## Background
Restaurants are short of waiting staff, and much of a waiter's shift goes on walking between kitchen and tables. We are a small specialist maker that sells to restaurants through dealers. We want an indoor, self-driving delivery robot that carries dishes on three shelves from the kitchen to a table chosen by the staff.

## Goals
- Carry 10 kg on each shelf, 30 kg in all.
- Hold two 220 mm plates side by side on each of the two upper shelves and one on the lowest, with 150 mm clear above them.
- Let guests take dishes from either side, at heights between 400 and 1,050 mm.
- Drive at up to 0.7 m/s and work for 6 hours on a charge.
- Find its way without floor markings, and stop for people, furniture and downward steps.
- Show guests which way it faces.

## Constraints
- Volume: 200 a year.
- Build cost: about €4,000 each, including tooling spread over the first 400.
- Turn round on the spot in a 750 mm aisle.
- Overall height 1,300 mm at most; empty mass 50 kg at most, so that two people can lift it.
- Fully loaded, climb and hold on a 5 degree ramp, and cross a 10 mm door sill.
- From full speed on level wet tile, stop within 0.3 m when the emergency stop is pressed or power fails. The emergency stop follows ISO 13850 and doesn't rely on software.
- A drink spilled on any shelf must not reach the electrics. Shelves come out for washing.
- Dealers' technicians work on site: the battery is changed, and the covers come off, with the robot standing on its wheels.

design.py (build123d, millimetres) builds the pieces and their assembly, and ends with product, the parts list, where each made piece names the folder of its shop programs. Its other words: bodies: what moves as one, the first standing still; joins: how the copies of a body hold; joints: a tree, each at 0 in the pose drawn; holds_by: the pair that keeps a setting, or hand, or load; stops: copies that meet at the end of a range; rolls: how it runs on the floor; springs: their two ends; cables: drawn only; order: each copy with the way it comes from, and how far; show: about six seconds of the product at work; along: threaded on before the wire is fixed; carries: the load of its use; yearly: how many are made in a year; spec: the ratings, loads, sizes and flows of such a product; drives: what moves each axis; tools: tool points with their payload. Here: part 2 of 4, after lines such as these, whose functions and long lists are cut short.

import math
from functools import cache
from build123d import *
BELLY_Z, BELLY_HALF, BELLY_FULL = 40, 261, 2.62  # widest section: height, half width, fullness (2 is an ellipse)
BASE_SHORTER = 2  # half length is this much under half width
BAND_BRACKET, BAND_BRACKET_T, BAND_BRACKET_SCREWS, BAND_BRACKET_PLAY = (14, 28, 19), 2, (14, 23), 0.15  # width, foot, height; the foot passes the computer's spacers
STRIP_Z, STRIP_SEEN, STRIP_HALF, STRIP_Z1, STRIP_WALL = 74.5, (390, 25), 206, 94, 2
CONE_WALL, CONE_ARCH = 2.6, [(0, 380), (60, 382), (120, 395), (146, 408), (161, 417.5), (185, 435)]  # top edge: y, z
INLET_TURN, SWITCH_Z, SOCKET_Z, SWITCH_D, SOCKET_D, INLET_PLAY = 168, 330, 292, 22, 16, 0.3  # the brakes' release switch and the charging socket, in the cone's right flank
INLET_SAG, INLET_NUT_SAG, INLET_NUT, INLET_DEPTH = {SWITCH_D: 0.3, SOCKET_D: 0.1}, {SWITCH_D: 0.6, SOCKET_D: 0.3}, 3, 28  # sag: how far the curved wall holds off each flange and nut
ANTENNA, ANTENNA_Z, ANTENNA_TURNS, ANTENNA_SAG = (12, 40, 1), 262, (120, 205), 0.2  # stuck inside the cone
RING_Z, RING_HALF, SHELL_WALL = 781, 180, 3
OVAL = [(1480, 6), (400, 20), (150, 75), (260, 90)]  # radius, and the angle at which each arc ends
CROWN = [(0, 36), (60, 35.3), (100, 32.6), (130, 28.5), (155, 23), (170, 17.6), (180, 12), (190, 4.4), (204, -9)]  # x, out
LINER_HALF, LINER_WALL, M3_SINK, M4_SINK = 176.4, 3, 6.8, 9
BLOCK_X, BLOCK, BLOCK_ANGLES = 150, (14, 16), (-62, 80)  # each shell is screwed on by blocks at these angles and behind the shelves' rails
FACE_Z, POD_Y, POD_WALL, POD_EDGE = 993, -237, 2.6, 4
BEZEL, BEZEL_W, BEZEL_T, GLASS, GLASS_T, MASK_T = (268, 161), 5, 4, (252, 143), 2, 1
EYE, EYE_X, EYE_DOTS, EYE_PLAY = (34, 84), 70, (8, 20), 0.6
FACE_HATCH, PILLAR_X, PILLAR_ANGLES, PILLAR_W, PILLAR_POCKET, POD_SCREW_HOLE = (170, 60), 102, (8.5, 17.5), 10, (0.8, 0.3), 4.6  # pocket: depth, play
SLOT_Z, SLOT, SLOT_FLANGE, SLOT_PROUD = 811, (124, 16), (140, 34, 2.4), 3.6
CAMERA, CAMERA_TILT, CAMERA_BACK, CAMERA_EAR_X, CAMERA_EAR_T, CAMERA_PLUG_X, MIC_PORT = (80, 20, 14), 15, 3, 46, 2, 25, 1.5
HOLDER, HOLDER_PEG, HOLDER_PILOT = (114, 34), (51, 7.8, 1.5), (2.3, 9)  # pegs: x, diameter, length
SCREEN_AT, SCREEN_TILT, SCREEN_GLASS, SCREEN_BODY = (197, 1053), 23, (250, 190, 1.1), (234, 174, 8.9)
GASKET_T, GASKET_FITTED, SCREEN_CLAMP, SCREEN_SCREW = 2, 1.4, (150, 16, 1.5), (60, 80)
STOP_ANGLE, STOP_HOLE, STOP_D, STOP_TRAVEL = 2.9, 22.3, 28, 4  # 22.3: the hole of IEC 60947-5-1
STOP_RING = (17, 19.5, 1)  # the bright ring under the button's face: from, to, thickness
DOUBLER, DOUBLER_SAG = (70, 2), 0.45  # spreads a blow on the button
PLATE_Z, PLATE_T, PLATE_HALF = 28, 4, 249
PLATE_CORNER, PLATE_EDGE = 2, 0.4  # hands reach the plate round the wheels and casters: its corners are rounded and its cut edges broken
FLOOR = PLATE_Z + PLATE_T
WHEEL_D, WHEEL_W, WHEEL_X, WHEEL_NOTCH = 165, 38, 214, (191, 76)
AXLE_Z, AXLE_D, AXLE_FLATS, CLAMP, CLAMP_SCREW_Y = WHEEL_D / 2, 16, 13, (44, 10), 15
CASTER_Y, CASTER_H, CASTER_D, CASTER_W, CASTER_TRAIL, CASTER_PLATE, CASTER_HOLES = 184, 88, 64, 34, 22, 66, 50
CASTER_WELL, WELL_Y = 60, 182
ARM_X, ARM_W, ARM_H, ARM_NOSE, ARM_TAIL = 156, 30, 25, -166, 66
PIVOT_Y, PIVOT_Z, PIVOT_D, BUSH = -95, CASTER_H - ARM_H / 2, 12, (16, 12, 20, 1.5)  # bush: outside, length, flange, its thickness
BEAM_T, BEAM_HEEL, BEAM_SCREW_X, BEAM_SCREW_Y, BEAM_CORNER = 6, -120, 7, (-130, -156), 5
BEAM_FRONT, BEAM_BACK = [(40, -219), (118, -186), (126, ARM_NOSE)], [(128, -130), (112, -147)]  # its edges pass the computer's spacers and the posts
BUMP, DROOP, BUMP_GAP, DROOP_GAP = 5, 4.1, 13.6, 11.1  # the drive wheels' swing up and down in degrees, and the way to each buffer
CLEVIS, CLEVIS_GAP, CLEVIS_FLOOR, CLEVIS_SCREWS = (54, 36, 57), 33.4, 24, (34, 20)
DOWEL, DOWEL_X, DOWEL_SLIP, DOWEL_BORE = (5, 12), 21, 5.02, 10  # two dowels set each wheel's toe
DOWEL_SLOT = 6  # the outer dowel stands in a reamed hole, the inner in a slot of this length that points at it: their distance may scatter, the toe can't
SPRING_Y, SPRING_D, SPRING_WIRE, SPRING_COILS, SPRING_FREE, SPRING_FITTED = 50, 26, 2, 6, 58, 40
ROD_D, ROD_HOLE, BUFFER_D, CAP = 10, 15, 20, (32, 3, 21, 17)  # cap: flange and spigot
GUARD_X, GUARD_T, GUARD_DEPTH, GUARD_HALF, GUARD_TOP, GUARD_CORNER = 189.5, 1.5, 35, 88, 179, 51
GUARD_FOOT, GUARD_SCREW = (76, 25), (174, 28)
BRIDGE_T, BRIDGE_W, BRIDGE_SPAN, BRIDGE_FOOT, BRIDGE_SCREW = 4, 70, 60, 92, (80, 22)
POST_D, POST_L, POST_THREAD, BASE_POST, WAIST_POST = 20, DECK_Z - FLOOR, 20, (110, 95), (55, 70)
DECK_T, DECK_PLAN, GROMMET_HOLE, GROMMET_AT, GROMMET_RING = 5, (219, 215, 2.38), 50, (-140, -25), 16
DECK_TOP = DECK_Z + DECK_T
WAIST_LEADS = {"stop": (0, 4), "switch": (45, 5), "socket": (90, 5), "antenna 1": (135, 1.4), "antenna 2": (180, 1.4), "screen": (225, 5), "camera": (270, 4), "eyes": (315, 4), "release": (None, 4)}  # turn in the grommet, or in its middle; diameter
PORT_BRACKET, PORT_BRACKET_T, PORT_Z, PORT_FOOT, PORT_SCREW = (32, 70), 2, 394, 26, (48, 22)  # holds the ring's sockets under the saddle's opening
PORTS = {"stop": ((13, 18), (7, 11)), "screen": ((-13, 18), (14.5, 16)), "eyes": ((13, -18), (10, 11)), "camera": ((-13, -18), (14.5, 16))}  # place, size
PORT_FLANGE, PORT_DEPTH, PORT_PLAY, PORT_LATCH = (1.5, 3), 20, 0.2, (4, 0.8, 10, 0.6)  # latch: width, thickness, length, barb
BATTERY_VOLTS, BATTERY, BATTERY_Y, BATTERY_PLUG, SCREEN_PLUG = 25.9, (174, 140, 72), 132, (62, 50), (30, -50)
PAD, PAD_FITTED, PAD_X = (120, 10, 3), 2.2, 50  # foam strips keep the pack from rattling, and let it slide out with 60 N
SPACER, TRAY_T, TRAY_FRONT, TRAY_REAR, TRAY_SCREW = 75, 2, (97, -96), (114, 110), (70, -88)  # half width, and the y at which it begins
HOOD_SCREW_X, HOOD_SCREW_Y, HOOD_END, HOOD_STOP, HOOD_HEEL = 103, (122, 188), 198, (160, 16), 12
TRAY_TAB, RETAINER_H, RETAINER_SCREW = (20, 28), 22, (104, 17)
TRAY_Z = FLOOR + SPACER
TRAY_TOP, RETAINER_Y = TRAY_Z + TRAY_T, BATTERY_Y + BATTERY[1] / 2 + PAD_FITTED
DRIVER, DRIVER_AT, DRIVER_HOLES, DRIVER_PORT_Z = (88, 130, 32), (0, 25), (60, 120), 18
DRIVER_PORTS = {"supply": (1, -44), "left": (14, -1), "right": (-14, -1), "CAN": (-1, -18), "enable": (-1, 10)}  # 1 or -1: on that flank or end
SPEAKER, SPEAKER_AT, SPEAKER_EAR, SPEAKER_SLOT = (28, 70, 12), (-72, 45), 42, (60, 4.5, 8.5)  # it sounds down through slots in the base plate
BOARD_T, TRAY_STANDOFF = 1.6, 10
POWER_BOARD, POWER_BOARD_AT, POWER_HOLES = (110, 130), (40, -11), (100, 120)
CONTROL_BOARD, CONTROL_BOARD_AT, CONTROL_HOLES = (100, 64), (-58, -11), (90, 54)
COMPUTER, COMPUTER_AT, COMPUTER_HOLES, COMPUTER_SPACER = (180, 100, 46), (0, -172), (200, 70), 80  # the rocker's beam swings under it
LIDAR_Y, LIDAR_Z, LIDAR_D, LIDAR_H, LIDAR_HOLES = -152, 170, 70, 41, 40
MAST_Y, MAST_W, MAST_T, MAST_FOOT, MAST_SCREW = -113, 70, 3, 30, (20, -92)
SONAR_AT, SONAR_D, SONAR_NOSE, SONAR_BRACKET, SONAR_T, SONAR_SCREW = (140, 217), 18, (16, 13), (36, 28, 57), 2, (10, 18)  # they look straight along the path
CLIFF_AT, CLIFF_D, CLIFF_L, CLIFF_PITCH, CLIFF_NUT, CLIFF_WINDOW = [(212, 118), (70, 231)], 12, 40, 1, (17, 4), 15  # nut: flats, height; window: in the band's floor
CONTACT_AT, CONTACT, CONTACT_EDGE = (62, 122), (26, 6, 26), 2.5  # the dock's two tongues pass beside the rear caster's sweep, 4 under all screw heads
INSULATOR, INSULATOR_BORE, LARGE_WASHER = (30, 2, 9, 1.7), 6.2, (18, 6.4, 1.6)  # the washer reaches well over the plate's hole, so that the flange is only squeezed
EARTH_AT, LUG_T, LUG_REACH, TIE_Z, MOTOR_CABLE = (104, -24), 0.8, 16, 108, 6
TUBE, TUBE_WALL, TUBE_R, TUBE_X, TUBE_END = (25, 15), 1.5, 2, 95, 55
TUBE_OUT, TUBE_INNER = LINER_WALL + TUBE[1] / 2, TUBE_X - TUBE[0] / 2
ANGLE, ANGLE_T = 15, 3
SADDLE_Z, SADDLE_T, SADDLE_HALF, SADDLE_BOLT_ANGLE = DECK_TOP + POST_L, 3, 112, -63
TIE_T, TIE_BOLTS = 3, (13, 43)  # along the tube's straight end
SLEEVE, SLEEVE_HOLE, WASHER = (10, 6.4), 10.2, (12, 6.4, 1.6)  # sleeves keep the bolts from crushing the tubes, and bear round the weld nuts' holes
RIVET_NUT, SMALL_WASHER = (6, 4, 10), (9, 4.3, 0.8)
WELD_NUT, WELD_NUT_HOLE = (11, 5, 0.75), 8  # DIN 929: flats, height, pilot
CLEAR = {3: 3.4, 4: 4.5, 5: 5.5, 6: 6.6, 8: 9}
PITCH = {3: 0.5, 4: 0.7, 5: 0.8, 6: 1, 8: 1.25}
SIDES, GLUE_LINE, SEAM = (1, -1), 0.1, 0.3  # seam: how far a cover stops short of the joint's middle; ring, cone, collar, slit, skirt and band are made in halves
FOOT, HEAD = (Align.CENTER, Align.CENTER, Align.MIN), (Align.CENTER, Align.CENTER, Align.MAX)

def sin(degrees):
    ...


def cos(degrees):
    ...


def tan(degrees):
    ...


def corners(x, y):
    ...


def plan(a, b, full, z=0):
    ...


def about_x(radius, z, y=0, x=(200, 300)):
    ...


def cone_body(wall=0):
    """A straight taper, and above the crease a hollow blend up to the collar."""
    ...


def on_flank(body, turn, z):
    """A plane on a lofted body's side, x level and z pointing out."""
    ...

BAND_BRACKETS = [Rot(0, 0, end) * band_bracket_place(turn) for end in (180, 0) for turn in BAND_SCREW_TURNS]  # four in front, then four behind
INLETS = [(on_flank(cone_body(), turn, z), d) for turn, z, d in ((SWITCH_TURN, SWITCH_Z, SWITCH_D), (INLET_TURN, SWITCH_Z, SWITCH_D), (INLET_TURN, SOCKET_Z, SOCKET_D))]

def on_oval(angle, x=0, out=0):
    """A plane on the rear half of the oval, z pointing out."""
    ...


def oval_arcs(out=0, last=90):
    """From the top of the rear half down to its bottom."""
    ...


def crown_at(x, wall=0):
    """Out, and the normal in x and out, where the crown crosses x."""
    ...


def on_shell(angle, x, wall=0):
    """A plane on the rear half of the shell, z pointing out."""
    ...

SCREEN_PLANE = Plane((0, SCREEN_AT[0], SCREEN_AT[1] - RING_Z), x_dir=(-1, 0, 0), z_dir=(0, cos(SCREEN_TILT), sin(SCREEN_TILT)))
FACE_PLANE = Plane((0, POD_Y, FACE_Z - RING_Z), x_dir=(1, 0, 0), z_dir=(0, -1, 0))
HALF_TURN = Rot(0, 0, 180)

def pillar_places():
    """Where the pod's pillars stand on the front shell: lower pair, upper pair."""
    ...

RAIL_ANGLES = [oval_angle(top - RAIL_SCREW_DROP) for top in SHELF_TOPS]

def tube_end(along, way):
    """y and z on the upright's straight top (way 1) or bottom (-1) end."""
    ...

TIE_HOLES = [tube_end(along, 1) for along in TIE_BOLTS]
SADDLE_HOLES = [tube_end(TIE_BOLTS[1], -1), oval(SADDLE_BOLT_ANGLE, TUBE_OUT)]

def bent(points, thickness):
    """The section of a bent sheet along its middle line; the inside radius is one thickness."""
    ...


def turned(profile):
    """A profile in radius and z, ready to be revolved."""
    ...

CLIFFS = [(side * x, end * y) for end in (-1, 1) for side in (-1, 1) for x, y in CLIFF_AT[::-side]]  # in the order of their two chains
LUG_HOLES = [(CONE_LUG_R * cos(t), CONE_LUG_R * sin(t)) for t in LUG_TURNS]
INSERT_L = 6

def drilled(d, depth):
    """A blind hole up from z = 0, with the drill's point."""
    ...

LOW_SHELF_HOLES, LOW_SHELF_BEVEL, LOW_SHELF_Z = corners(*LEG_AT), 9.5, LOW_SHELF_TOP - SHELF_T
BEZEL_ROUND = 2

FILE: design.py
def make_bezel():
    with BuildPart() as bezel:
        with BuildSketch():
            SlotOverall(*BEZEL)
            SlotOverall(BEZEL[0] - 2 * BEZEL_W, BEZEL[1] - 2 * BEZEL_W, mode=Mode.SUBTRACT)
        extrude(amount=BEZEL_T)
        fillet(bezel.faces().sort_by(Axis.Z)[-1].edges(), BEZEL_ROUND)
    return bezel.part


PILLAR_PILOT, POCKET_RELIEF = (2.8, 11), 1.7


def pillar_cut(place):
    """Length and mitre of a pillar from the shell to its pocket in the pod's front wall, and its turn about its own axis."""
    wall = Plane(place.inverse() * FACE_PLANE.offset(PILLAR_POCKET[0] - POD_WALL - 0.05).location)
    n = wall.z_dir
    return wall.origin.dot(n) / n.Z, math.degrees(math.acos(n.Z)), math.degrees(math.atan2(n.Y, n.X))


def pillar_pockets():
    """On the pockets' floor: each locates and clocks one pillar, and has its corners relieved."""
    depth, play = PILLAR_POCKET
    with BuildSketch(Plane.XY.offset(depth - POD_WALL)) as pockets:
        for place in sum(pillar_places(), []):
            length, mitre, turn = pillar_cut(place)
            end = Plane(FACE_PLANE.location.inverse() * place * Rot(0, 0, turn) * Pos(0, 0, length - depth / 2 / cos(mitre)))
            along, across = PILLAR_W / cos(mitre) + depth * tan(mitre) + play, PILLAR_W + play
            with Locations(Pos(end.origin.X, end.origin.Y) * Rot(0, 0, math.degrees(math.atan2(end.x_dir.Y, end.x_dir.X)))):
                Rectangle(along, across)
                with Locations(*corners(along / 2 - 1, across / 2 - 1)):
                    Circle(POCKET_RELIEF)
    return pockets.sketch


def pillar(place):
    length, mitre, _ = pillar_cut(place)
    with BuildPart() as post:
        Box(PILLAR_W, PILLAR_W, length + 10, align=FOOT)
        split(bisect_by=Plane((0, 0, length), z_dir=(sin(mitre), 0, cos(mitre))), keep=Keep.BOTTOM)
        add(drilled(*PILLAR_PILOT), mode=Mode.SUBTRACT)
    return post.part


def make_lower_pillar():
    return pillar(pillar_places()[0][0])


def make_upper_pillar():
    return pillar(pillar_places()[1][0])


HOLDER_PEGS, PEG_HOLE = [(side * HOLDER_PEG[0], 0) for side in SIDES], (HOLDER_PEG[1] + 0.2, HOLDER_PEG[2] + 0.5)
CAMERA_SEAT = Pos(0, 0, -CAMERA_BACK) * Rot(-CAMERA_TILT, 0, 0)  # behind the slot, where y points down
CAMERA_EARS = [CAMERA_SEAT * Pos(side * CAMERA_EAR_X, 0, CAMERA_EAR_T - CAMERA[2]) for side in SIDES]


def make_slot_insert():
    """Dark smoked acrylic that the camera sees through."""
    with BuildPart() as insert:
        with BuildSketch():
            RectangleRounded(*SLOT_FLANGE[:2], 4)
        extrude(amount=-SLOT_FLANGE[2])
        with BuildSketch():
            SlotOverall(SLOT[0] - 0.6, SLOT[1] - 0.8)
        extrude(amount=SLOT_PROUD)
        Cylinder(MIC_PORT / 2, 20, mode=Mode.SUBTRACT)
        with Locations(*[(x, y, -SLOT_FLANGE[2]) for x, y in HOLDER_PEGS]):
            add(drilled(*PEG_HOLE), mode=Mode.SUBTRACT)
    return insert.part


def make_camera_holder():
    """Two sloping seats under a bar; z = 0 lies on the slot's insert."""
    with BuildPart() as holder:
        Box(*HOLDER, 30, align=HEAD)
        split(bisect_by=Plane(CAMERA_EARS[0]))
        with Locations(CAMERA_SEAT * Pos(0, -CAMERA[1] / 2 - 0.3, 0)):
            Box(CAMERA[0] + 0.6, 40, 60, align=(Align.CENTER, Align.MIN, Align.CENTER), mode=Mode.SUBTRACT)
        with Locations(*CAMERA_EARS):
            add(drilled(*HOLDER_PILOT), mode=Mode.SUBTRACT)
        with Locations(*HOLDER_PEGS):
            Cylinder(HOLDER_PEG[1] / 2, HOLDER_PEG[2], align=FOOT)
    return holder.part


def make_screen_gasket():
    with BuildPart() as gasket:
        with BuildSketch():
            RectangleRounded(SCREEN_GLASS[0] - 1, SCREEN_GLASS[1] - 1, 8)
            RectangleRounded(SCREEN_BODY[0] + 2, SCREEN_BODY[1] + 2, 4, mode=Mode.SUBTRACT)
        extrude(amount=GASKET_T)
    return gasket.part


SCREEN_BACK = SCREEN_BODY[2] - GASKET_FITTED
CLAMP_TOE = SCREEN_BACK - SHELL_WALL + SCREEN_CLAMP[2]
CLAMP_HEEL_Y = SCREEN_BODY[1] / 2 + 4


def angle_bar(length, legs, thickness):
    """An angle along x, its heel on the axis and its legs toward +y and +z."""
    with BuildPart() as bar:
        with BuildSketch(Plane.YZ):
            Rectangle(legs[0], thickness, align=Align.MIN)
            Rectangle(thickness, legs[1], align=Align.MIN)
        extrude(amount=length / 2, both=True)
    return bar.part


def make_screen_clamp():
    length, leg, thickness = SCREEN_CLAMP
    with BuildPart() as clamp:
        add(angle_bar(length, (leg, CLAMP_TOE), thickness))
        with Locations(*[(side * SCREEN_SCREW[0], CLAMP_HEEL_Y - SCREEN_SCREW[1]) for side in SIDES]):
            Cylinder(CLEAR[3] / 2, 10, mode=Mode.SUBTRACT)
    return clamp.part


def make_stop_doubler():
    return sleeve(DOUBLER[0], STOP_HOLE, DOUBLER[1])


# ---- Ring frame

def make_upright():
    last = OVAL[-2][1]
    ends = [Edge.make_line((0, *tube_end(TUBE_END, way)), (0, *tube_end(0, way))) for way in SIDES]
    with BuildPart() as tube:
        with BuildSketch(Plane(ends[0] @ 0, x_dir=(1, 0, 0), z_dir=ends[0] % 0)):
            RectangleRounded(*TUBE, TUBE_R)
            RectangleRounded(TUBE[0] - 2 * TUBE_WALL, TUBE[1] - 2 * TUBE_WALL, TUBE_R - TUBE_WALL, mode=Mode.SUBTRACT)
        sweep(path=Wire([ends[0], *oval_arcs(TUBE_OUT, last), ends[1]]))
        for y, z in TIE_HOLES + SADDLE_HOLES:
            add(about_x(SLEEVE_HOLE / 2, z, y, (-20, 20)), mode=Mode.SUBTRACT)
        with Locations(*[on_oval(angle, 0, LINER_WALL) for angle in RAIL_ANGLES]):
            Cylinder(RIVET_NUT[0] / 2, 8, mode=Mode.SUBTRACT)
    return tube.part


def make_shelf_bar():
    return angle_bar(2 * TUBE_INNER, (ANGLE, ANGLE), ANGLE_T)


def make_tie_plate():
    """Joins the tops of a front and a rear upright; x runs along the robot, y is the height over the ring's centre."""
    (y1, z1), (y0, z0) = TIE_HOLES
    with BuildPart() as tie:
        with BuildSketch() as outline:
            Polygon((-y1 - 9, z1 - 9), (-y0, z0 - 7), (y0, z0 - 7), (y1 + 9, z1 - 9), (y1 + 9, z1 + 7), (y0, z0 + 9), (-y0, z0 + 9), (-y1 - 9, z1 + 7), align=None)
            fillet(outline.vertices(), 3)
            with Locations(*[(side * y, z) for y, z in TIE_HOLES for side in SIDES]):
                Circle(WELD_NUT_HOLE / 2, mode=Mode.SUBTRACT)
        extrude(amount=TIE_T)
    return tie.part


def make_saddle():
    """About the ring's centre: its cheeks carry the uprights, and its floor the bottom shelf's legs."""
    (y0, z0), (y1, z1) = SADDLE_HOLES
    x, low, top = TUBE_INNER - SADDLE_T / 2, SADDLE_Z - RING_Z, z1 + 14
    cheek = [(SADDLE_HALF, low - 1), (SADDLE_HALF, z1 + 12), (y1 - 3, z1 + 6.5), (y1 - 30, z1 - 6), (y0, z0 + 11)]
    with BuildPart() as saddle:
        extrude(Plane.XZ * bent([(-x, top), (-x, low + SADDLE_T / 2), (x, low + SADDLE_T / 2), (x, top)], SADDLE_T), amount=SADDLE_HALF, both=True)
        with BuildSketch(Plane.YZ):
            Polygon(*cheek, *[(-y, z) for y, z in cheek[::-1]], align=None)
            with Locations(*[(side * y, z) for y, z in SADDLE_HOLES for side in SIDES]):
                Circle(WELD_NUT_HOLE / 2, mode=Mode.SUBTRACT)
        extrude(amount=100, both=True, mode=Mode.INTERSECT)
        with BuildSketch(Plane.XY.offset(low)):
            with Locations(*corners(*WAIST_POST)):
                Circle(CLEAR[8] / 2)
            with Locations(*LOW_SHELF_HOLES):
                Circle(CLEAR[4] / 2)
            RectangleRounded(70, 90, 12)
        extrude(amount=SADDLE_T, mode=Mode.SUBTRACT)
    return saddle.part


# ---- Chassis

def tapped(d, depth):
    """A blind thread up from z = 0; the drill goes three pitches deeper."""
    core, bottom = (d - PITCH[d]) / 2, depth + 3 * PITCH[d]
    return Solid.revolve(turned([(0, 0), (d / 2, 0), (d / 2, depth), (core, depth), (core, bottom), (0, bottom + core / tan(59))]), 360, Axis.Z)


def holes_of(centre, pitch):
    return [(centre[0] + x, centre[1] + y) for x, y in corners(pitch[0] / 2, pitch[1] / 2)]


SONAR_PLACES = [turn * Plane((side * SONAR_AT[0], -SONAR_AT[1], STRIP_Z), x_dir=(1, 0, 0), z_dir=(0, -1, 0)).location for turn in (Rot(), HALF_TURN) for side in SIDES]
SONAR_SCREWS = [tuple((place * Pos(side * SONAR_SCREW[0], 0, -SONAR_SCREW[1])).position)[:2] for place in SONAR_PLACES for side in SIDES]
BRIDGE_SCREWS = [(x, CASTER_Y + y) for x, y in corners(*BRIDGE_SCREW)]
CASTERS = [(0, -CASTER_Y), (0, CASTER_Y)]
FRONT_CASTER_SCREWS, REAR_CASTER_SCREWS = [holes_of(centre, (CASTER_HOLES, CASTER_HOLES)) for centre in CASTERS]
CLEVIS_HOLES = corners(CLEVIS_SCREWS[0] / 2, CLEVIS_SCREWS[1] / 2)
CLEVIS_SCREW_AT = [(side * ARM_X + x, PIVOT_Y + y) for side in SIDES for x, y in CLEVIS_HOLES]
DOWELS = [(side * ARM_X + way * DOWEL_X, PIVOT_Y) for side in SIDES for way in SIDES]
DOWEL_HOLES, DOWEL_SLOTS = [[(side * (ARM_X + way * DOWEL_X), PIVOT_Y) for side in SIDES] for way in SIDES]
BAND_BRACKET_HOLES = [tuple((place * Pos(-x, 0, 0)).position)[:2] for place in BAND_BRACKETS for x in BAND_BRACKET_SCREWS]
MAST_SCREWS = [(side * MAST_SCREW[0], MAST_SCREW[1]) for side in SIDES]
CONTACTS = [(side * CONTACT_AT[0], CONTACT_AT[1]) for side in SIDES]
RODS = [(side * ARM_X, SPRING_Y) for side in SIDES]
TRAY_SCREWS = [(side * TRAY_SCREW[0], TRAY_SCREW[1]) for side in SIDES]
HOOD_SCREWS = [(side * HOOD_SCREW_X, y) for side in SIDES for y in HOOD_SCREW_Y]
SPEAKER_SCREWS = [(SPEAKER_AT[0], SPEAKER_AT[1] + way * SPEAKER_EAR) for way in SIDES]
PORT_SCREWS = [(PORT_SCREW[0], way * PORT_SCREW[1]) for way in SIDES]
DRIVER_SCREWS, POWER_SCREWS = holes_of(DRIVER_AT, DRIVER_HOLES), holes_of(POWER_BOARD_AT, POWER_HOLES)
CONTROL_SCREWS, COMPUTER_SCREWS = holes_of(CONTROL_BOARD_AT, CONTROL_HOLES[::-1]), holes_of(COMPUTER_AT, COMPUTER_HOLES)
LIDAR_SCREWS = holes_of((0, LIDAR_Y), (LIDAR_HOLES, LIDAR_HOLES))
STANDOFF_HOLE, CLINCH_HOLE = 4.2, 5.4

@cache
def base_plate_outline():
    """Its edge with the wheels' notches, the casters' wells and the speaker's slots."""
    with BuildSketch() as outline:
        add(Face(plan(PLATE_HALF, PLATE_HALF - BASE_SHORTER, BELLY_FULL)))
        with Locations(*[(side * (WHEEL_NOTCH[0] + 50), 0) for side in SIDES]):
            RectangleRounded(100, 2 * WHEEL_NOTCH[1], 6, mode=Mode.SUBTRACT)
        fillet(outline.vertices().filter_by(lambda v: abs(v.X) > WHEEL_X), PLATE_CORNER)
        with Locations((0, WELL_Y), (0, -WELL_Y)):
            Circle(CASTER_WELL, mode=Mode.SUBTRACT)
        with Locations(SPEAKER_AT):
            with GridLocations(SPEAKER_SLOT[2], 0, 3, 1):
                SlotOverall(*SPEAKER_SLOT[:2], rotation=90, mode=Mode.SUBTRACT)
    return outline.sketch


def base_plate_holes():
    sizes = {
        4: BAND_BRACKET_HOLES + corners(*GUARD_SCREW) + TRAY_SCREWS + HOOD_SCREWS + COMPUTER_SCREWS + DRIVER_SCREWS + SPEAKER_SCREWS + MAST_SCREWS + SONAR_SCREWS + [EARTH_AT],
        DOWEL_SLIP: DOWEL_HOLES, CLEAR[6]: BRIDGE_SCREWS + CLEVIS_SCREW_AT + RODS, CLEAR[8]: corners(*BASE_POST), INSULATOR[2] + 0.6: CONTACTS, CLIFF_D: CLIFFS,
    }
    with BuildSketch() as holes:
        for d, places in sizes.items():
            with Locations(*places):
                Circle(d / 2)
    return holes.sketch


def dowel_slots():
    with BuildSketch() as slots:
        with Locations(*DOWEL_SLOTS):
            SlotOverall(DOWEL_SLOT, DOWEL_SLIP)
    return slots.sketch


def make_base_plate():
    with BuildPart() as plate:
        extrude(base_plate_outline(), amount=PLATE_T)
        chamfer(plate.faces().filter_by(Plane.XY).edges(), PLATE_EDGE)
        extrude(base_plate_holes(), amount=PLATE_T, mode=Mode.SUBTRACT)
        extrude(dowel_slots(), amount=PLATE_T, mode=Mode.SUBTRACT)
    return plate.part


def make_caster_bridge():
    leg, low, high = BRIDGE_SPAN + BRIDGE_T / 2, BRIDGE_T / 2, CASTER_H - FLOOR + BRIDGE_T / 2
    with BuildPart() as bridge:
        extrude(Plane.XZ * bent([(-BRIDGE_FOOT, low), (-leg, low), (-leg, high), (leg, high), (leg, low), (BRIDGE_FOOT, low)], BRIDGE_T), amount=BRIDGE_W / 2, both=True)
        with BuildSketch():
            with Locations(*corners(*BRIDGE_SCREW)):
                Circle(CLEAR[6] / 2)
            with GridLocations(CASTER_HOLES, CASTER_HOLES, 2, 2):
                Circle(CLEAR[6] / 2)
        extrude(amount=high + BRIDGE_T, mode=Mode.SUBTRACT)
    return bridge.part


ARM_TOP, AXLE_GROOVE = PIVOT_Z + ARM_H / 2, AXLE_D + 0.2
BEAM_TOP = ARM_TOP + BEAM_T
ARM_THREAD, CLEVIS_THREAD, ROD_THREAD, LEAD_IN, TIP = 13, 13, 13, 0.5, 0.8
BEAM_HOLES = [(way * BEAM_SCREW_X, y) for y in BEAM_SCREW_Y for way in SIDES]
ARM_HOLES = [(x, y - PIVOT_Y) for x, y in [(0, side * CLAMP_SCREW_Y) for side in SIDES] + BEAM_HOLES]
BEAM_SCREWS = [(side * ARM_X + x, y) for side in SIDES for x, y in BEAM_HOLES]


def bore_along_x(d, length, z=0):
    """A bore with a lead-in at each mouth."""
    r, h = d / 2, length / 2
    profile = [(0, -h), (r + LEAD_IN, -h), (r, LEAD_IN - h), (r, h - LEAD_IN), (r + LEAD_IN, h), (0, h)]
    return Solid.revolve(turned(profile), 360, Axis.Z).moved(Pos(0, 0, z) * Rot(0, 90, 0))


def make_swing_arm():
    """Origin on the pivot; the axle's lower flat lies on the floor of the groove."""
    groove_floor = AXLE_Z - AXLE_FLATS / 2 - PIVOT_Z
    with BuildPart() as arm:
        with Locations((0, ARM_NOSE - PIVOT_Y)):
            Box(ARM_W, ARM_TAIL - ARM_NOSE, ARM_H, align=(Align.CENTER, Align.MIN, Align.CENTER))
        add(bore_along_x(BUSH[0], ARM_W), mode=Mode.SUBTRACT)
        with Locations((0, -PIVOT_Y, groove_floor)):
            Box(ARM_W, AXLE_GROOVE, ARM_H, align=FOOT, mode=Mode.SUBTRACT)
        with Locations(*[Pos(x, y, ARM_H / 2) * Rot(180, 0, 0) for x, y in ARM_HOLES]):
            add(tapped(6, ARM_THREAD), mode=Mode.SUBTRACT)
        with Locations((0, SPRING_Y - PIVOT_Y)):
            Cylinder(ROD_HOLE / 2, ARM_H, mode=Mode.SUBTRACT)
    return arm.part


def make_caster_beam():
    """Screwed onto both arms, with the front caster under its middle."""
    outer, inner = ARM_X + ARM_W / 2, ARM_X - ARM_W / 2
    edge = [*BEAM_FRONT, (outer, ARM_NOSE), (outer, BEAM_HEEL), (inner, BEAM_HEEL), *BEAM_BACK]
    with BuildPart() as beam:
        with BuildSketch() as outline:
            Polygon(*edge, *[(-x, y) for x, y in edge[::-1]], align=None)
            fillet(outline.vertices(), BEAM_CORNER)
            for d, places in ((CLEAR[6], BEAM_SCREWS), (6, FRONT_CASTER_SCREWS)):
                with Locations(*places):
                    Circle(d / 2, mode=Mode.SUBTRACT)
        extrude(amount=BEAM_T)
    return beam.part


def make_axle_clamp():
    with BuildPart() as clamp:
        Box(ARM_W, CLAMP[0], CLAMP[1], align=FOOT)
        with Locations(*[(0, side * CLAMP_SCREW_Y, CLAMP[1]) for side in SIDES]):
            Hole(CLEAR[6] / 2)
    return clamp.part


def make_clevis():
    with BuildPart() as clevis:
        Box(*CLEVIS, align=FOOT)
        add(bore_along_x(PIVOT_D, CLEVIS[0], PIVOT_Z - FLOOR), mode=Mode.SUBTRACT)
        with Locations((0, 0, CLEVIS_FLOOR)):
            Box(CLEVIS_GAP, CLEVIS[1], CLEVIS[2], align=FOOT, mode=Mode.SUBTRACT)
        with Locations(*CLEVIS_HOLES):
            add(tapped(6, CLEVIS_THREAD), mode=Mode.SUBTRACT)
        with Locations(*[(side * DOWEL_X, 0) for side in SIDES]):
            add(drilled(DOWEL[0], DOWEL_BORE), mode=Mode.SUBTRACT)
    return clevis.part


PIN_D, PIN_HEAD, PIN_GROOVE, PIN_L = PIVOT_D - 0.04, (16, 3), (9, 1.15, CLEVIS[0] + 0.2), CLEVIS[0] + 4.5  # groove for DIN 6799 9: diameter, width, place


def make_pivot_pin():
    r, (head_d, head), (groove_d, groove_w, groove) = PIN_D / 2, PIN_HEAD, PIN_GROOVE
    with BuildPart() as pin:
        revolve(turned([(0, -head), (head_d / 2, -head), (head_d / 2, 0), (r, 0), (r, groove), (groove_d / 2, groove), (groove_d / 2, groove + groove_w),
                        (r, groove + groove_w), (r, PIN_L - TIP), (r - TIP, PIN_L), (0, PIN_L)]), Axis.Z)
    return pin.part


SPRING_TOP = ARM_TOP + SPRING_FITTED
ROD_L, BUFFER_BORE = SPRING_TOP - CAP[3] - FLOOR, ROD_D - 0.3
BUMP_L, DROOP_L = SPRING_FITTED - CAP[3] - BUMP_GAP, ARM_TOP - ARM_H - DROOP_GAP - FLOOR


def tapped_bar(d, length, thread, depth):
    with BuildPart() as bar:
        Cylinder(d / 2, length, align=FOOT)
        chamfer(bar.edges().filter_by(GeomType.CIRCLE), LEAD_IN)
        with Locations(Pos(), Pos(0, 0, length) * Rot(180, 0, 0)):
            add(tapped(thread, depth), mode=Mode.SUBTRACT)
    return bar.part


def make_spring_rod():
    return tapped_bar(ROD_D, ROD_L, 6, ROD_THREAD)


def make_post():
    return tapped_bar(POST_D, POST_L, 8, POST_THREAD)


def top_hat(flange_d, flange, spigot_d, spigot, bore):
    """The flange below z = 0, the spigot above."""
    with BuildPart() as hat:
        revolve(turned([(bore / 2, -flange), (flange_d / 2, -flange), (flange_d / 2, 0), (spigot_d / 2, 0), (spigot_d / 2, spigot - LEAD_IN), (spigot_d / 2 - LEAD_IN, spigot), (bore / 2, spigot)]), Axis.Z)
    return hat.part


def make_spring_cap():
    return top_hat(*CAP, CLEAR[6])


def make_insulator():
    return top_hat(*INSULATOR, INSULATOR_BORE)


def sleeve(outside, inside, length):
    with BuildPart() as tube:
        Cylinder(outside / 2, length, align=FOOT)
        Cylinder(inside / 2, length, align=FOOT, mode=Mode.SUBTRACT)
    return tube.part


def make_spring():
    return sleeve(SPRING_D, SPRING_D - 2 * SPRING_WIRE, SPRING_FITTED)


def make_bump_buffer():
    return sleeve(BUFFER_D, BUFFER_BORE, BUMP_L)


def make_droop_buffer():
    return sleeve(BUFFER_D, BUFFER_BORE, DROOP_L)


def make_wheel_guard():
    """A wall beside the left wheel, with five flanges over the tyre and a foot toward the middle."""
    t, low = GUARD_T, FLOOR + 2 * GUARD_T
    half, top = GUARD_HALF - t, GUARD_TOP - t
    arch = [(half, low), (half, top - GUARD_CORNER), (half - GUARD_CORNER, top), (GUARD_CORNER - half, top), (-half, top - GUARD_CORNER), (-half, low)]
    flanges = [(p, q, GUARD_DEPTH - t / 2, 1) for p, q in zip(arch, arch[1:])] + [((-GUARD_FOOT[0] / 2, low), (GUARD_FOOT[0] / 2, low), -GUARD_FOOT[1], 0)]
    with BuildPart() as guard:
        with BuildSketch(Plane.YZ.offset(GUARD_X)):
            Polygon(*arch, align=None)
            with Locations((0, AXLE_Z)):
                SlotOverall(44, 24, rotation=90, mode=Mode.SUBTRACT)
        extrude(amount=t)
        for p, q, depth, gap in flanges:
            p, q = Vector(GUARD_X + t / 2, *p), Vector(GUARD_X + t / 2, *q)
            along = (q - p).normalized()
            across = Plane((p + q) / 2, x_dir=along.cross(Vector(1, 0, 0)), z_dir=-along)
            extrude(across * bent([(-0.5, 0), (1.5 * t, 0), (1.5 * t, depth)], t), amount=(q - p).length / 2 - gap, both=True)
        with Locations(*[(GUARD_SCREW[0], side * GUARD_SCREW[1], FLOOR) for side in SIDES]):
            Cylinder(CLEAR[4] / 2, 10, mode=Mode.SUBTRACT)
    return guard.part


RETAINER_SCREWS = [Pos(side * RETAINER_SCREW[0], RETAINER_Y, TRAY_TOP + RETAINER_SCREW[1]) * Rot(-90, 0, 0) for side in SIDES]


def make_battery_tray():
    """Carries the two boards in front and the pack behind them, which slides out between two tabs; z = 0 is its underside."""
    t, (tab, tab_height) = TRAY_T, TRAY_TAB
    edge = [TRAY_FRONT, (TRAY_FRONT[0], TRAY_REAR[1]), TRAY_REAR, (TRAY_REAR[0], RETAINER_Y - 2 * t)]
    with BuildPart() as tray:
        with BuildSketch() as outline:
            Polygon(*edge, *[(-x, y) for x, y in edge[::-1]], align=None)
            fillet(outline.vertices().sort_by(Axis.Y)[:6], 2)
        extrude(amount=t)
        for side in SIDES:
            section = bent([(RETAINER_Y - 4 * t, t / 2), (RETAINER_Y - t / 2, t / 2), (RETAINER_Y - t / 2, t + tab_height)], t)
            extrude(Plane.YZ.offset(side * (TRAY_REAR[0] - tab / 2)) * section, amount=tab / 2, both=True)
        for d, places in ((CLEAR[4], TRAY_SCREWS + HOOD_SCREWS), (STANDOFF_HOLE, POWER_SCREWS + CONTROL_SCREWS), (CLINCH_HOLE, [Pos(0, 0, -TRAY_Z) * place for place in RETAINER_SCREWS])):
            with Locations(*places):
                Cylinder(d / 2, 3 * t, mode=Mode.SUBTRACT)
    return tray.part


def make_battery_hood():
    """A tunnel for the pack, with a stop in front; its feet begin behind the posts. z = 0 lies on the tray."""
    t, front, foot = TRAY_T, BATTERY_Y - BATTERY[1] / 2, TRAY_REAR[0] - 1
    wall, top = BATTERY[0] / 2 + PAD_FITTED + t / 2, BATTERY[2] + PAD_FITTED + t / 2
    with BuildPart() as hood:
        extrude(Plane.XZ.offset(-HOOD_END) * bent([(-foot, t / 2), (-wall, t / 2), (-wall, top), (wall, top), (wall, t / 2), (foot, t / 2)], t), amount=HOOD_END - front - t)
        extrude(Plane.YZ * bent([(front + 3 * t, top), (front - t / 2, top), (front - t / 2, top - HOOD_STOP[1])], t), amount=HOOD_STOP[0] / 2, both=True)
        with BuildSketch(Plane.YZ):
            Polygon((front + t, 0), (TRAY_REAR[1] + t, 0), (TRAY_REAR[1] + t, HOOD_HEEL), (front + t, top - HOOD_STOP[1]), align=None)
        extrude(amount=foot, both=True, mode=Mode.SUBTRACT)
        with Locations(*HOOD_SCREWS):
            Cylinder(CLEAR[4] / 2, 3 * t, mode=Mode.SUBTRACT)
    return hood.part


def make_battery_retainer():
    with BuildPart() as retainer:
        with BuildSketch():
            RectangleRounded(2 * TRAY_REAR[0], RETAINER_H, 3)
            with GridLocations(2 * RETAINER_SCREW[0], 0, 2, 1):
                Circle(CLEAR[4] / 2, mode=Mode.SUBTRACT)
        extrude(amount=TRAY_T)
    return retainer.part


def make_battery_pad():
    with BuildPart() as pad:
        with BuildSketch():
            RectangleRounded(*PAD[:2], 2)
        extrude(amount=PAD[2])
    return pad.part


def make_lidar_bracket():
    low, high = FLOOR + MAST_T / 2, LIDAR_Z - MAST_T / 2
    with BuildPart() as mast:
        extrude(Plane.YZ * bent([(MAST_Y + MAST_FOOT, low), (MAST_Y, low), (MAST_Y, high), (LIDAR_Y - LIDAR_D / 2, high)], MAST_T), amount=MAST_W / 2, both=True)
        for d, places, z in ((CLEAR[4], MAST_SCREWS, low), (CLEAR[3], LIDAR_SCREWS, high)):
            with Locations(*[(x, y, z) for x, y in places]):
                Cylinder(d / 2, 2 * MAST_T, mode=Mode.SUBTRACT)
    return mast.part


def make_sonar_bracket():
    """Origin on the sensor's axis, z toward the grille, y up."""
    (width, foot, height), t, floor = SONAR_BRACKET, SONAR_T, FLOOR - STRIP_Z
    with BuildPart() as bracket:
        extrude(Plane.YZ * bent([(floor + height, -t / 2), (floor + t / 2, -t / 2), (floor + t / 2, -foot)], t), amount=width / 2, both=True)
        Cylinder(SONAR_D / 2 + 0.25, 10, mode=Mode.SUBTRACT)
        with Locations(*[Pos(side * SONAR_SCREW[0], floor, -SONAR_SCREW[1]) * Rot(90, 0, 0) for side in SIDES]):
            Cylinder(CLEAR[4] / 2, 10, mode=Mode.SUBTRACT)
    return bracket.part


CONTACT_PLAIN = 7


def make_charging_contact():
    head_d, head, length = CONTACT
    with BuildPart() as stud:
        revolve(turned([(0, -head), (head_d / 2 - CONTACT_EDGE, -head), (head_d / 2, CONTACT_EDGE - head), (head_d / 2, 0), (3, 0), (3, length - TIP), (3 - TIP, length), (0, length)]), Axis.Z)
    return stud.part


def make_socket_bracket():
    (half, width), t = PORT_BRACKET, PORT_BRACKET_T
    with BuildPart() as bracket:
        extrude(Plane.XZ * bent([(half + PORT_FOOT, DECK_TOP + t / 2), (half, DECK_TOP + t / 2), (half, PORT_Z - t / 2), (4 - half, PORT_Z - t / 2)], t), amount=width / 2, both=True)
        with BuildSketch(Plane.XY.offset(PORT_Z)):
            for place, (across, along) in PORTS.values():
                with Locations(place):
                    Rectangle(across + PORT_PLAY, along + PORT_PLAY)
        extrude(amount=-t, mode=Mode.SUBTRACT)
        with Locations(*[(x, y, DECK_TOP) for x, y in PORT_SCREWS]):
            Cylinder(CLEAR[4] / 2, 3 * t, mode=Mode.SUBTRACT)
    return bracket.part


def make_deck():
    """A shut roof over the electrics: what lands on it runs out under the cone's edge."""
    holes = {CLEAR[8]: corners(*BASE_POST) + corners(*WAIST_POST), CLEAR[4]: LUG_HOLES, 4: PORT_SCREWS, GROMMET_HOLE: [GROMMET_AT]}
    with BuildPart() as deck:
        with BuildSketch():
            add(Face(plan(*DECK_PLAN)))
            for d, places in holes.items():
                with Locations(*places):
                    Circle(d / 2, mode=Mode.SUBTRACT)
        extrude(amount=DECK_T)
    return deck.part


def bare_board(size, holes):
    with BuildPart() as board:
        with BuildSketch():
            RectangleRounded(*size, 3)
            with GridLocations(*holes, 2, 2):
                Circle(1.6, mode=Mode.SUBTRACT)
        extrude(amount=BOARD_T)
    return board.part


def make_power_board():
    return bare_board(POWER_BOARD, POWER_HOLES)


def make_control_board():
    return bare_board(CONTROL_BOARD, CONTROL_HOLES)


# ---- Bought units. The hub motor's z points outward from the wheel's middle

HUB_R, HUB_HALF, STATOR_R, MAGNET_R, STATOR_SLOTS, HUB_BEARING, HUB_BEARING_Z = 62, 18.5, 52, 58, 27, (35, 17, 10), (-18, 5)  # bearings 6003-2RS
AXLE_END, AXLE_SHOULDER = ARM_X - ARM_W / 2 - WHEEL_X - 4, ARM_X + ARM_W / 2 - WHEEL_X


def spun(profile):
    with BuildPart() as body:
        revolve(turned(profile), Axis.Z)
    return body.part


def make_hub_axle():
    with BuildPart() as axle:
        add(spun([(4, AXLE_END), (AXLE_D / 2 - 0.8, AXLE_END), (AXLE_D / 2, AXLE_END + 0.8), (AXLE_D / 2, AXLE_SHOULDER), (10, AXLE_SHOULDER), (10, -18), (8.5, -18), (8.5, 15), (0, 15), (0, 0), (4, 0)]))
        with Locations(*[(0, side * (AXLE_FLATS / 2 + 2), AXLE_SHOULDER) for side in SIDES]):
            Box(AXLE_D, 4, 40, align=HEAD, mode=Mode.SUBTRACT)
    return axle.part


@cache
def make_hub_stator():
    with BuildPart() as stator:
        add(spun([(8.5, -8), (11, -8), (11, -3), (32, -3), (32, -8), (STATOR_R, -8), (STATOR_R, 8), (32, 8), (32, 1), (11, 1), (11, 5), (8.5, 5)]))
        with PolarLocations(43.5, STATOR_SLOTS):
            Box(13, 5.4, 16, mode=Mode.SUBTRACT)
    return stator.part


def make_hub_winding():
    with BuildPart() as winding:
        add(spun([(37.5, -12.5), (49, -12.5), (49, 12.5), (37.5, 12.5)]))
        add(make_hub_stator(), mode=Mode.SUBTRACT)
    return winding.part


def make_hub_encoder():
    return spun([(22, -4.6), (31, -4.6), (31, -3), (22, -3)])


def make_hub_brake():
    """The magnet body and its sprung armature, on the stator's web."""
    return spun([(12, 1), (31.5, 1), (31.5, 8.5), (37, 8.5), (37, 13), (22, 13), (22, 4.5), (12, 4.5)])


def make_hub_brake_disc():
    """The friction ring on the drum, drawn released."""
    return spun([(28, 13.2), (37, 13.2), (37, 15), (28, 15)])


def make_hub_bearing():
    return sleeve(*HUB_BEARING)


def make_hub_drum():
    return spun([(0, 16), (17.5, 16), (17.5, 5), (21, 5), (21, 15), (MAGNET_R, 15), (MAGNET_R, -16), (HUB_R, -16), (HUB_R, HUB_HALF), (0, HUB_HALF)])


def make_hub_cover():
    return spun([(11, -HUB_HALF), (HUB_R, -HUB_HALF), (HUB_R, -16), (21, -16), (21, -8), (17.5, -8), (17.5, -18.1), (11, -18.1)])


def make_hub_magnets():
    return spun([(STATOR_R + 0.6, -9), (MAGNET_R, -9), (MAGNET_R, 9), (STATOR_R + 0.6, 9)])


def round_tread(diameter, width, bore):
    with BuildPart() as wheel:
        with BuildSketch(Plane.XZ):
            with BuildLine():
                r, h = (diameter - width) / 2, width / 2
                Polyline((r, h), (bore / 2, h), (bore / 2, -h), (r, -h))
                ThreePointArc((r, -h), (diameter / 2, 0), (r, h))
            make_face()
        revolve(axis=Axis.Z)
    return wheel.part


def make_tyre():
    return round_tread(WHEEL_D, WHEEL_W, 2 * HUB_R)


def make_caster_plate():
    """z = 0 is the face that lies on the bridge or the beam."""
    with BuildPart() as plate:
        with BuildSketch():
            RectangleRounded(CASTER_PLATE, CASTER_PLATE, 6)
            with GridLocations(CASTER_HOLES, CASTER_HOLES, 2, 2):
                Circle(CLEAR[6] / 2, mode=Mode.SUBTRACT)
        extrude(amount=-3)
        add(spun([(0, -3), (22, -3), (22, -8.9), (5, -8.9), (5, -12.1), (9, -12.1), (9, -14), (0, -14)]))
    return plate.part


def make_caster_fork():
    drop, leg = CASTER_D / 2 - CASTER_H, CASTER_W / 2 + 0.5
    with BuildPart() as fork:
        with BuildSketch(Plane.YZ):
            Polygon((22, -9), (-26, -9), (-CASTER_TRAIL - 9, drop), (-CASTER_TRAIL - 5, drop - 8), (5 - CASTER_TRAIL, drop - 8), (22, -20), align=None)
        extrude(amount=leg + 2, both=True)
        with Locations((0, 0, -12)):
            Box(2 * leg, 100, 100, align=HEAD, mode=Mode.SUBTRACT)
        Cylinder(5.1, 30, mode=Mode.SUBTRACT)
        add(about_x(4, drop, -CASTER_TRAIL, (-leg - 2, leg + 2)))
    return fork.part


def make_caster_wheel():
    return round_tread(CASTER_D, CASTER_W, 8.1)


def make_pivot_bush():
    outside, length, flange_d, flange = BUSH
    return top_hat(flange_d, flange, outside + 0.04, length - flange, PIVOT_D)


def make_battery():
    """Its rear face has the socket and a strap to pull it by."""
    with BuildPart() as pack:
        Box(*BATTERY, align=FOOT)
        fillet(pack.edges(), 4)
        with Locations((BATTERY_PLUG[0], BATTERY[1] / 2, BATTERY_PLUG[1])):
            Box(18, 24, 10)
        with BuildSketch(Plane.XY.offset(BATTERY_PLUG[1])):
            with Locations((0, BATTERY[1] / 2)):
                SlotOverall(80, 36)
                SlotOverall(77, 33, mode=Mode.SUBTRACT)
        extrude(amount=8, both=True)
    return pack.part


def driver_port(name, out=0):
    """On the driver, so far out from a socket's mouth."""
    x, y = DRIVER_PORTS[name]
    return (x * (DRIVER[0] / 2 + 6 + out), y, DRIVER_PORT_Z) if abs(x) == 1 else (x, y * (DRIVER[1] / 2 - 6 + out), DRIVER_PORT_Z)


def make_motor_driver():
    width, length, height = DRIVER
    with BuildPart() as driver:
        Box(width, length, 4, align=FOOT)
        Box(width, length - 24, height - 8, align=FOOT)
        with Locations((0, 0, height - 8)):
            with GridLocations(8, 0, 11, 1):
                Box(2.5, length - 24, 8, align=FOOT)
        with Locations(*[driver_port(name, -7) for name in DRIVER_PORTS]):
            Box(14, 14, 10)
        with GridLocations(*DRIVER_HOLES, 2, 2):
            Cylinder(CLEAR[4] / 2, 10, mode=Mode.SUBTRACT)
    return driver.part


COMPUTER_PORTS = (-26, -13, 0, 13, 26)


def make_computer():
    width, length, height = COMPUTER
    with BuildPart() as computer:
        Box(COMPUTER_HOLES[0] + 12, COMPUTER_HOLES[1] + 16, 2, align=FOOT)
        Box(width, length, height - 10, align=FOOT)
        with Locations((0, 0, height - 10)):
            with GridLocations(9.8, 0, 19, 1):
                Box(3, length, 10, align=FOOT)
        with Locations(*[(side * width / 2, y, 20) for y in COMPUTER_PORTS for side in SIDES]):
            Box(6, 11, 8)
        with GridLocations(*COMPUTER_HOLES, 2, 2):
            Cylinder(CLEAR[4] / 2, 10, mode=Mode.SUBTRACT)
    return computer.part


def make_lidar():
    r = LIDAR_D / 2
    with BuildPart() as lidar:
        add(spun([(0, 0), (r, 0), (r, 22), (r - 3, 24), (r - 3, 26), (r - 4, 26), (r - 4, 38), (r - 3, 38), (r - 5, LIDAR_H), (0, LIDAR_H)]))
        with Locations((-r, 0, 10)):
            Box(8, 12, 8)
        with GridLocations(LIDAR_HOLES, LIDAR_HOLES, 2, 2):
            Cylinder(1.5, 8, align=FOOT, mode=Mode.SUBTRACT)
    return lidar.part


def make_sonar():
    r, face = SONAR_NOSE[0] / 2, SONAR_NOSE[1]
    return spun([(0, -30), (5, -30), (5, -22), (SONAR_D / 2, -22), (SONAR_D / 2, 0), (11.5, 0), (11.5, 3), (r, 3), (r, face), (r - 1, face), (r - 1, face - 0.5), (0, face - 0.5)])


CLIFF_PLUG = (2.2, 4)  # two sockets on its back, for the chain: place, height


def make_cliff_sensor():
    """z = 0 is its face, which looks down."""
    r = CLIFF_D / 2
    with BuildPart() as sensor:
        add(spun([(0, 0.5), (r - 1.5, 0.5), (r - 1.5, 0), (r, 0), (r, CLIFF_L), (0, CLIFF_L)]))
        with Locations(*[(0, side * CLIFF_PLUG[0], CLIFF_L) for side in SIDES]):
            Box(6, 4, CLIFF_PLUG[1], align=FOOT)
    return sensor.part


def make_touchscreen():
    with BuildPart() as screen:
        with BuildSketch(Plane.XY.offset(GASKET_FITTED)):
            RectangleRounded(*SCREEN_GLASS[:2], 8)
        extrude(amount=SCREEN_GLASS[2])
        with BuildSketch(Plane.XY.offset(GASKET_FITTED)):
            RectangleRounded(*SCREEN_BODY[:2], 3.5)
        extrude(amount=-SCREEN_BODY[2])
        with Locations((*SCREEN_PLUG, -SCREEN_BACK)):
            Box(24, 16, 9, align=HEAD)
        with Locations(*[(x, y, -SCREEN_BACK) for x, y in corners(*SCREEN_SCREW)]):
            Cylinder(1.5, 6.5, align=FOOT, mode=Mode.SUBTRACT)
    return screen.part


def make_eye():
    with BuildPart() as eye:
        with BuildSketch(Plane.XY.offset(-POD_WALL)):
            RectangleRounded(*EYE, 1.5)
        extrude(amount=POD_WALL + MASK_T)
        with Locations((0, 0, -POD_WALL)):
            Box(EYE[0] + 8, EYE[1] + 8, 2, align=HEAD)
            with GridLocations(0, 20, 1, 2):
                Box(12, 8, 7, align=HEAD)
        with Locations((0, 0, MASK_T)):  # the grid between the dots
            with GridLocations(EYE[0] / EYE_DOTS[0], 0, EYE_DOTS[0] - 1, 1):
                Box(0.5, EYE[1], 0.6, mode=Mode.SUBTRACT)
            with GridLocations(0, EYE[1] / EYE_DOTS[1], 1, EYE_DOTS[1] - 1):
                Box(EYE[0], 0.5, 0.6, mode=Mode.SUBTRACT)
    return eye.part


def make_speaker():
    """z = 0 is its front, which faces down."""
    with BuildPart() as speaker:
        with BuildSketch():
            RectangleRounded(*SPEAKER[:2], 4)
        extrude(amount=SPEAKER[2])
        with BuildSketch():
            SlotOverall(2 * SPEAKER_EAR + 10, 10, rotation=90)
            with GridLocations(0, 2 * SPEAKER_EAR, 1, 2):
                Circle(CLEAR[4] / 2, mode=Mode.SUBTRACT)
        extrude(amount=2)
        with BuildSketch():
            SlotOverall(SPEAKER[1] - 4, SPEAKER[0] - 4, rotation=90)
        extrude(amount=2, mode=Mode.SUBTRACT)
        with Locations((0, 10 - SPEAKER[1] / 2, SPEAKER[2])):
            Box(8, 6, 6, align=FOOT)
    return speaker.part


def make_depth_camera():
    """z = 0 is its front, with two lenses, the projector and the microphone; its socket is underneath."""
    with BuildPart() as camera:
        Box(*CAMERA, align=HEAD)
        with BuildSketch(Plane.XY.offset(-CAMERA[2])):
            SlotOverall(2 * CAMERA_EAR_X + 10, 10)
            with GridLocations(2 * CAMERA_EAR_X, 0, 2, 1):
                Circle(1.6, mode=Mode.SUBTRACT)
        extrude(amount=CAMERA_EAR_T)
        for x, d in ((-30, 9), (30, 9), (-14, 7), (0, 2)):
            with Locations((x, 0)):
                Cylinder(d / 2, 2, mode=Mode.SUBTRACT)
        with Locations((CAMERA_PLUG_X, CAMERA[1] / 2, -CAMERA[2] / 2)):
            Box(12, 12, 7)
    return camera.part


def make_antenna():
    with BuildPart() as antenna:
        Box(*ANTENNA, align=FOOT)
    return antenna.part


def make_stop_switch():
    with BuildPart() as switch:
        add(spun([(0, -24), (9, -24), (9, -18), (11, -18), (11, 0), (STOP_D / 2, 0), (STOP_D / 2, 2), (12.4, 2), (12.4, 10), (0, 10)]))
        with Locations((0, 7, -21)):  # its keyed socket
            Box(10, 6, 6)
    return switch.part

def make_stop_button():
    r, low, (start, end, ring) = STOP_D / 2, 2 + STOP_TRAVEL, STOP_RING
    return spun([(12.5, low), (r, low), (r, start), (r - ring, start), (r - ring, end), (r, end), (r - 1.5, 21), (8, 21), (7, 19.5), (0, 19.5), (0, 10 + STOP_TRAVEL), (12.5, 10 + STOP_TRAVEL)])


def make_stop_ring():
    r, (start, end, ring) = STOP_D / 2, STOP_RING
    return spun([(r - ring, start), (r, start), (r, end), (r - ring, end)])


def lead_hole(name):
    """Where a lead passes the grommet, from its middle."""
    turn = WAIST_LEADS[name][0]
    return (0, 0) if turn is None else (GROMMET_RING * cos(turn), GROMMET_RING * sin(turn))


def make_grommet():
    """Slit to each hole, so that leads go in with their plugs on; the slits are left out"""
    r = GROMMET_HOLE / 2
    with BuildPart() as grommet:
        add(spun([(0, -2.5), (r + 4, -2.5), (r + 4, 0), (r, 0), (r, DECK_T), (r + 4, DECK_T), (r + 4, DECK_T + 2.5), (0, DECK_T + 2.5)]))
        for name, (_, d) in WAIST_LEADS.items():
            with Locations(lead_hole(name)):
                Cylinder(d / 2, 4 * DECK_T, mode=Mode.SUBTRACT)
    return grommet.part


def panel_socket(name):
    """z = 0 is the bracket's top; a latch on each flank snaps under it."""
    (across, along), (rim, height), (width, t, length, barb) = PORTS[name][1], PORT_FLANGE, PORT_LATCH
    flank, under = across / 2, -PORT_BRACKET_T - PORT_PLAY / 2
    with BuildPart() as socket:
        Box(across, along, PORT_DEPTH, align=HEAD)
        with GridLocations(across, 0, 2, 1):
            Box(2 * (t + barb + PORT_PLAY), width + 1, length, align=HEAD, mode=Mode.SUBTRACT)
        with BuildSketch(Plane.XZ):
            Polygon((flank - t, -length), (flank, -length), (flank + barb, under - 1), (flank + barb, under), (flank, under), (flank, -0.5), (flank - t, -0.5), align=None)
            mirror(about=Plane.YZ)
        extrude(amount=width / 2, both=True)
        Box(across + 2 * rim, along + 2 * rim, height, align=FOOT)
    return socket.part


def hex_spacer(length):
    with BuildPart() as spacer:
        with BuildSketch():
            RegularPolygon(4, 6, major_radius=False, rotation=30)
        extrude(amount=length)
        Cylinder(2, 6, align=HEAD)
        with Locations((0, 0, length)):
            Cylinder(2, 10, align=HEAD, mode=Mode.SUBTRACT)
    return spacer.part


def make_main_switch():
    r = SWITCH_D / 2
    return spun([(0, -INLET_DEPTH), (9, -INLET_DEPTH), (9, -14), (r, -14), (r, 0), (r + 1.5, 0), (r + 1.5, 0.8), (r, 2), (8.2, 2), (8.2, 1.2), (7.8, 1.2), (7.8, 2), (0, 2)])


def make_charging_socket():
    """With its cap screwed on."""
    r = SOCKET_D / 2
    return spun([(0, -INLET_DEPTH + 10), (6, -INLET_DEPTH + 10), (6, -10), (r, -10), (r, 0), (r + 1.5, 0), (r + 1.5, 1.5), (r, 1.5), (r, 2), (r + 1, 2), (r + 1, 7), (r, 8), (0, 8)])


def ring_terminal(d):
    """Its barrel points to -y."""
    with BuildPart() as lug:
        with BuildSketch():
            Circle(d / 2 + 2.2)
            Rectangle(4, LUG_REACH, align=(Align.CENTER, Align.MAX))
            Circle(d / 2 + 0.2, mode=Mode.SUBTRACT)
        extrude(amount=LUG_T)
        with Locations(Plane((0, -LUG_REACH, 2.2), z_dir=(0, 1, 0))):
            Cylinder(2, 6, align=FOOT)
    return lug.part


def make_cable_tie():
    """Round a post at the origin and the motor cable beside it, toward +y."""
    with BuildPart() as tie:
        for band, mode in ((1.2, Mode.ADD), (0, Mode.SUBTRACT)):
            post, lead, apart = POST_D / 2 + band, MOTOR_CABLE / 2 + 0.1 + band, (POST_D + MOTOR_CABLE) / 2 + 0.2
            lean = math.degrees(math.asin((post - lead) / apart))
            with BuildSketch():
                Circle(post)
                with Locations((0, apart)):
                    Circle(lead)
                Polygon(*[(side * r * cos(lean), y + r * sin(lean)) for side, r, y in ((1, post, 0), (1, lead, apart), (-1, lead, apart), (-1, post, 0))], align=None)
            extrude(amount=2.4, both=True, mode=mode)
        with Locations((0, -POST_D / 2 - 0.6)):
            Box(6, 5, 7, align=(Align.CENTER, Align.MAX, Align.CENTER))
    return tie.part


# ---- Standard fasteners; the head's diameter and height by size

HEADS = {"ISO4762": {4: (7, 4), 6: (10, 6)}, "ISO7380": {4: (7.6, 2.2), 6: (10.5, 3.3), 8: (14, 4.4)},
         "ISO7045": {3: (5.6, 2.4)}, "TAPPING": {2.9: (5.5, 2.4), 3.5: (6.6, 2.9)}, "ISO10642": {3: (6.72, 1.86), 4: (8.96, 2.48)}}


@cache
def screw(standard, d, length):
    (across, high), r = HEADS[standard][d], d / 2
    tip = [(0, -length), (0.3, -length), (r, 0.8 * d - length)] if standard == "TAPPING" else [(0, -length), (0.8 * r, -length), (r, 0.1 * d - length)]
    head = {"ISO4762": [(r, 0), (across / 2, 0), (across / 2, 0.9 * high), (0.45 * across, high), (0, high)], "ISO10642": [(r, -high), (across / 2, 0), (0, 0)]}.get(
        standard, [(r, 0), (across / 2, 0), (across / 2, 0.2 * high), (0.42 * across, 0.6 * high), (0.25 * across, high), (0, high)])
    with BuildPart() as bolt:
        add(spun(tip + head))
        with BuildSketch(Plane.XY.offset(head[-1][1])):
            if standard in ("ISO7045", "TAPPING"):
                Rectangle(d, 0.25 * d)
                Rectangle(0.25 * d, d)
            else:
                RegularPolygon((0.41 if standard == "ISO4762" else 0.32) * d, 6, major_radius=False)
        extrude(amount=-0.55 * high, mode=Mode.SUBTRACT)
    return bolt.part


def nut(d, flats, height, collar=0):
    with BuildPart() as body:
        with BuildSketch():
            RegularPolygon(flats / 2, 6, major_radius=False)
        extrude(amount=height)
        if collar:
            Cylinder(0.46 * flats, height + collar, align=FOOT)
        Cylinder(d / 2, 40, mode=Mode.SUBTRACT)
    return body.part


def make_weld_nut():
    flats, height, pilot = WELD_NUT
    with BuildPart() as body:
        add(nut(6, flats, height))
        add(sleeve(WELD_NUT_HOLE - 0.1, 6, pilot).moved(Pos(0, 0, -pilot)))
    return body.part


def make_dowel():
    r, length = DOWEL[0] / 2, DOWEL[1]
    return spun([(0, 0), (r - 0.5, 0), (r, 0.5), (r, length - 0.5), (r - 0.5, length), (0, length)])


def make_e_clip():
    with BuildPart() as clip:
        add(sleeve(18.5, PIN_GROOVE[0], 1.1))
        Box(12, 7.6, 4, align=(Align.MIN, Align.CENTER, Align.CENTER), mode=Mode.SUBTRACT)
    return clip.part


def insert(d):
    return spun([(d / 2, -INSERT_L), (d / 2 + 0.5, -INSERT_L), (d / 2 + 0.5, 0), (d / 2, 0)])


def make_clinch_nut():
    return spun([(2, -0.9), (CLINCH_HOLE / 2, -0.9), (CLINCH_HOLE / 2, 0), (3.95, 0), (3.95, 2), (2, 2)])


# ---- Places

RING, DOWN, TURNS = Pos(0, 0, RING_Z), Rot(180, 0, 0), (Rot(), HALF_TURN)
REAR_FRONT = (RING, RING * HALF_TURN)
FACE, SCREEN, STOP = RING * FACE_PLANE.location, RING * SCREEN_PLANE.location, RING * on_shell(STOP_ANGLE, 0)
SLOT_PLACE = RING * HALF_TURN * on_oval(math.degrees(math.asin((SLOT_Z - RING_Z) / (OVAL[0][0] + CROWN[0][1]))), 0, crown_at(SLOT_FLANGE[0] / 2, SHELL_WALL)[0] - 0.15).location
SLOT_BACK = SLOT_PLACE * Pos(0, 0, -SLOT_FLANGE[2])
BLOCK_PLACES = [half * on_oval(angle, side * BLOCK_X, LINER_WALL).location * Rot(0, 0, 90 - 90 * side) for half in REAR_FRONT for angle in (*BLOCK_ANGLES, *RAIL_ANGLES) for side in SIDES]
CAMERA_PLACE, BOARD_Z = SLOT_BACK * CAMERA_SEAT, TRAY_Z + TRAY_STANDOFF
POWER_PLACE, CONTROL_PLACE = Pos(*POWER_BOARD_AT, BOARD_Z), Pos(*CONTROL_BOARD_AT, BOARD_Z) * Rot(0, 0, -90)
DRIVER_PLACE, SPEAKER_PLACE, BATTERY_PLACE = Pos(*DRIVER_AT, FLOOR), Pos(*SPEAKER_AT, FLOOR), Pos(0, BATTERY_Y, TRAY_TOP)
MAIN_SWITCH, RELEASE_SWITCH, CHARGING_SOCKET = [place * Pos(0, 0, INLET_SAG[d]) for place, d in INLETS]
*SWITCH_NUTS, SOCKET_NUT = [place * Pos(0, 0, -CONE_WALL - INLET_NUT_SAG[d] - INLET_NUT) for place, d in INLETS]
ANTENNAS = [on_flank(cone_body(CONE_WALL), turn, ANTENNA_Z) * DOWN * Pos(0, 0, ANTENNA_SAG) for turn in ANTENNA_TURNS]
CLAMP_Z = AXLE_Z + AXLE_FLATS / 2


def sideways(side, x, y, z):
    """On the left (1) or right (-1) side, z pointing outward and y up."""
    return Plane((side * x, y, z), x_dir=(0, side, 0), z_dir=(side, 0, 0)).location


def at_height(places, z, turn=Rot()):
    return [Pos(x, y, z) * turn for x, y in places]


HUBS = [sideways(side, WHEEL_X, 0, AXLE_Z) for side in SIDES]
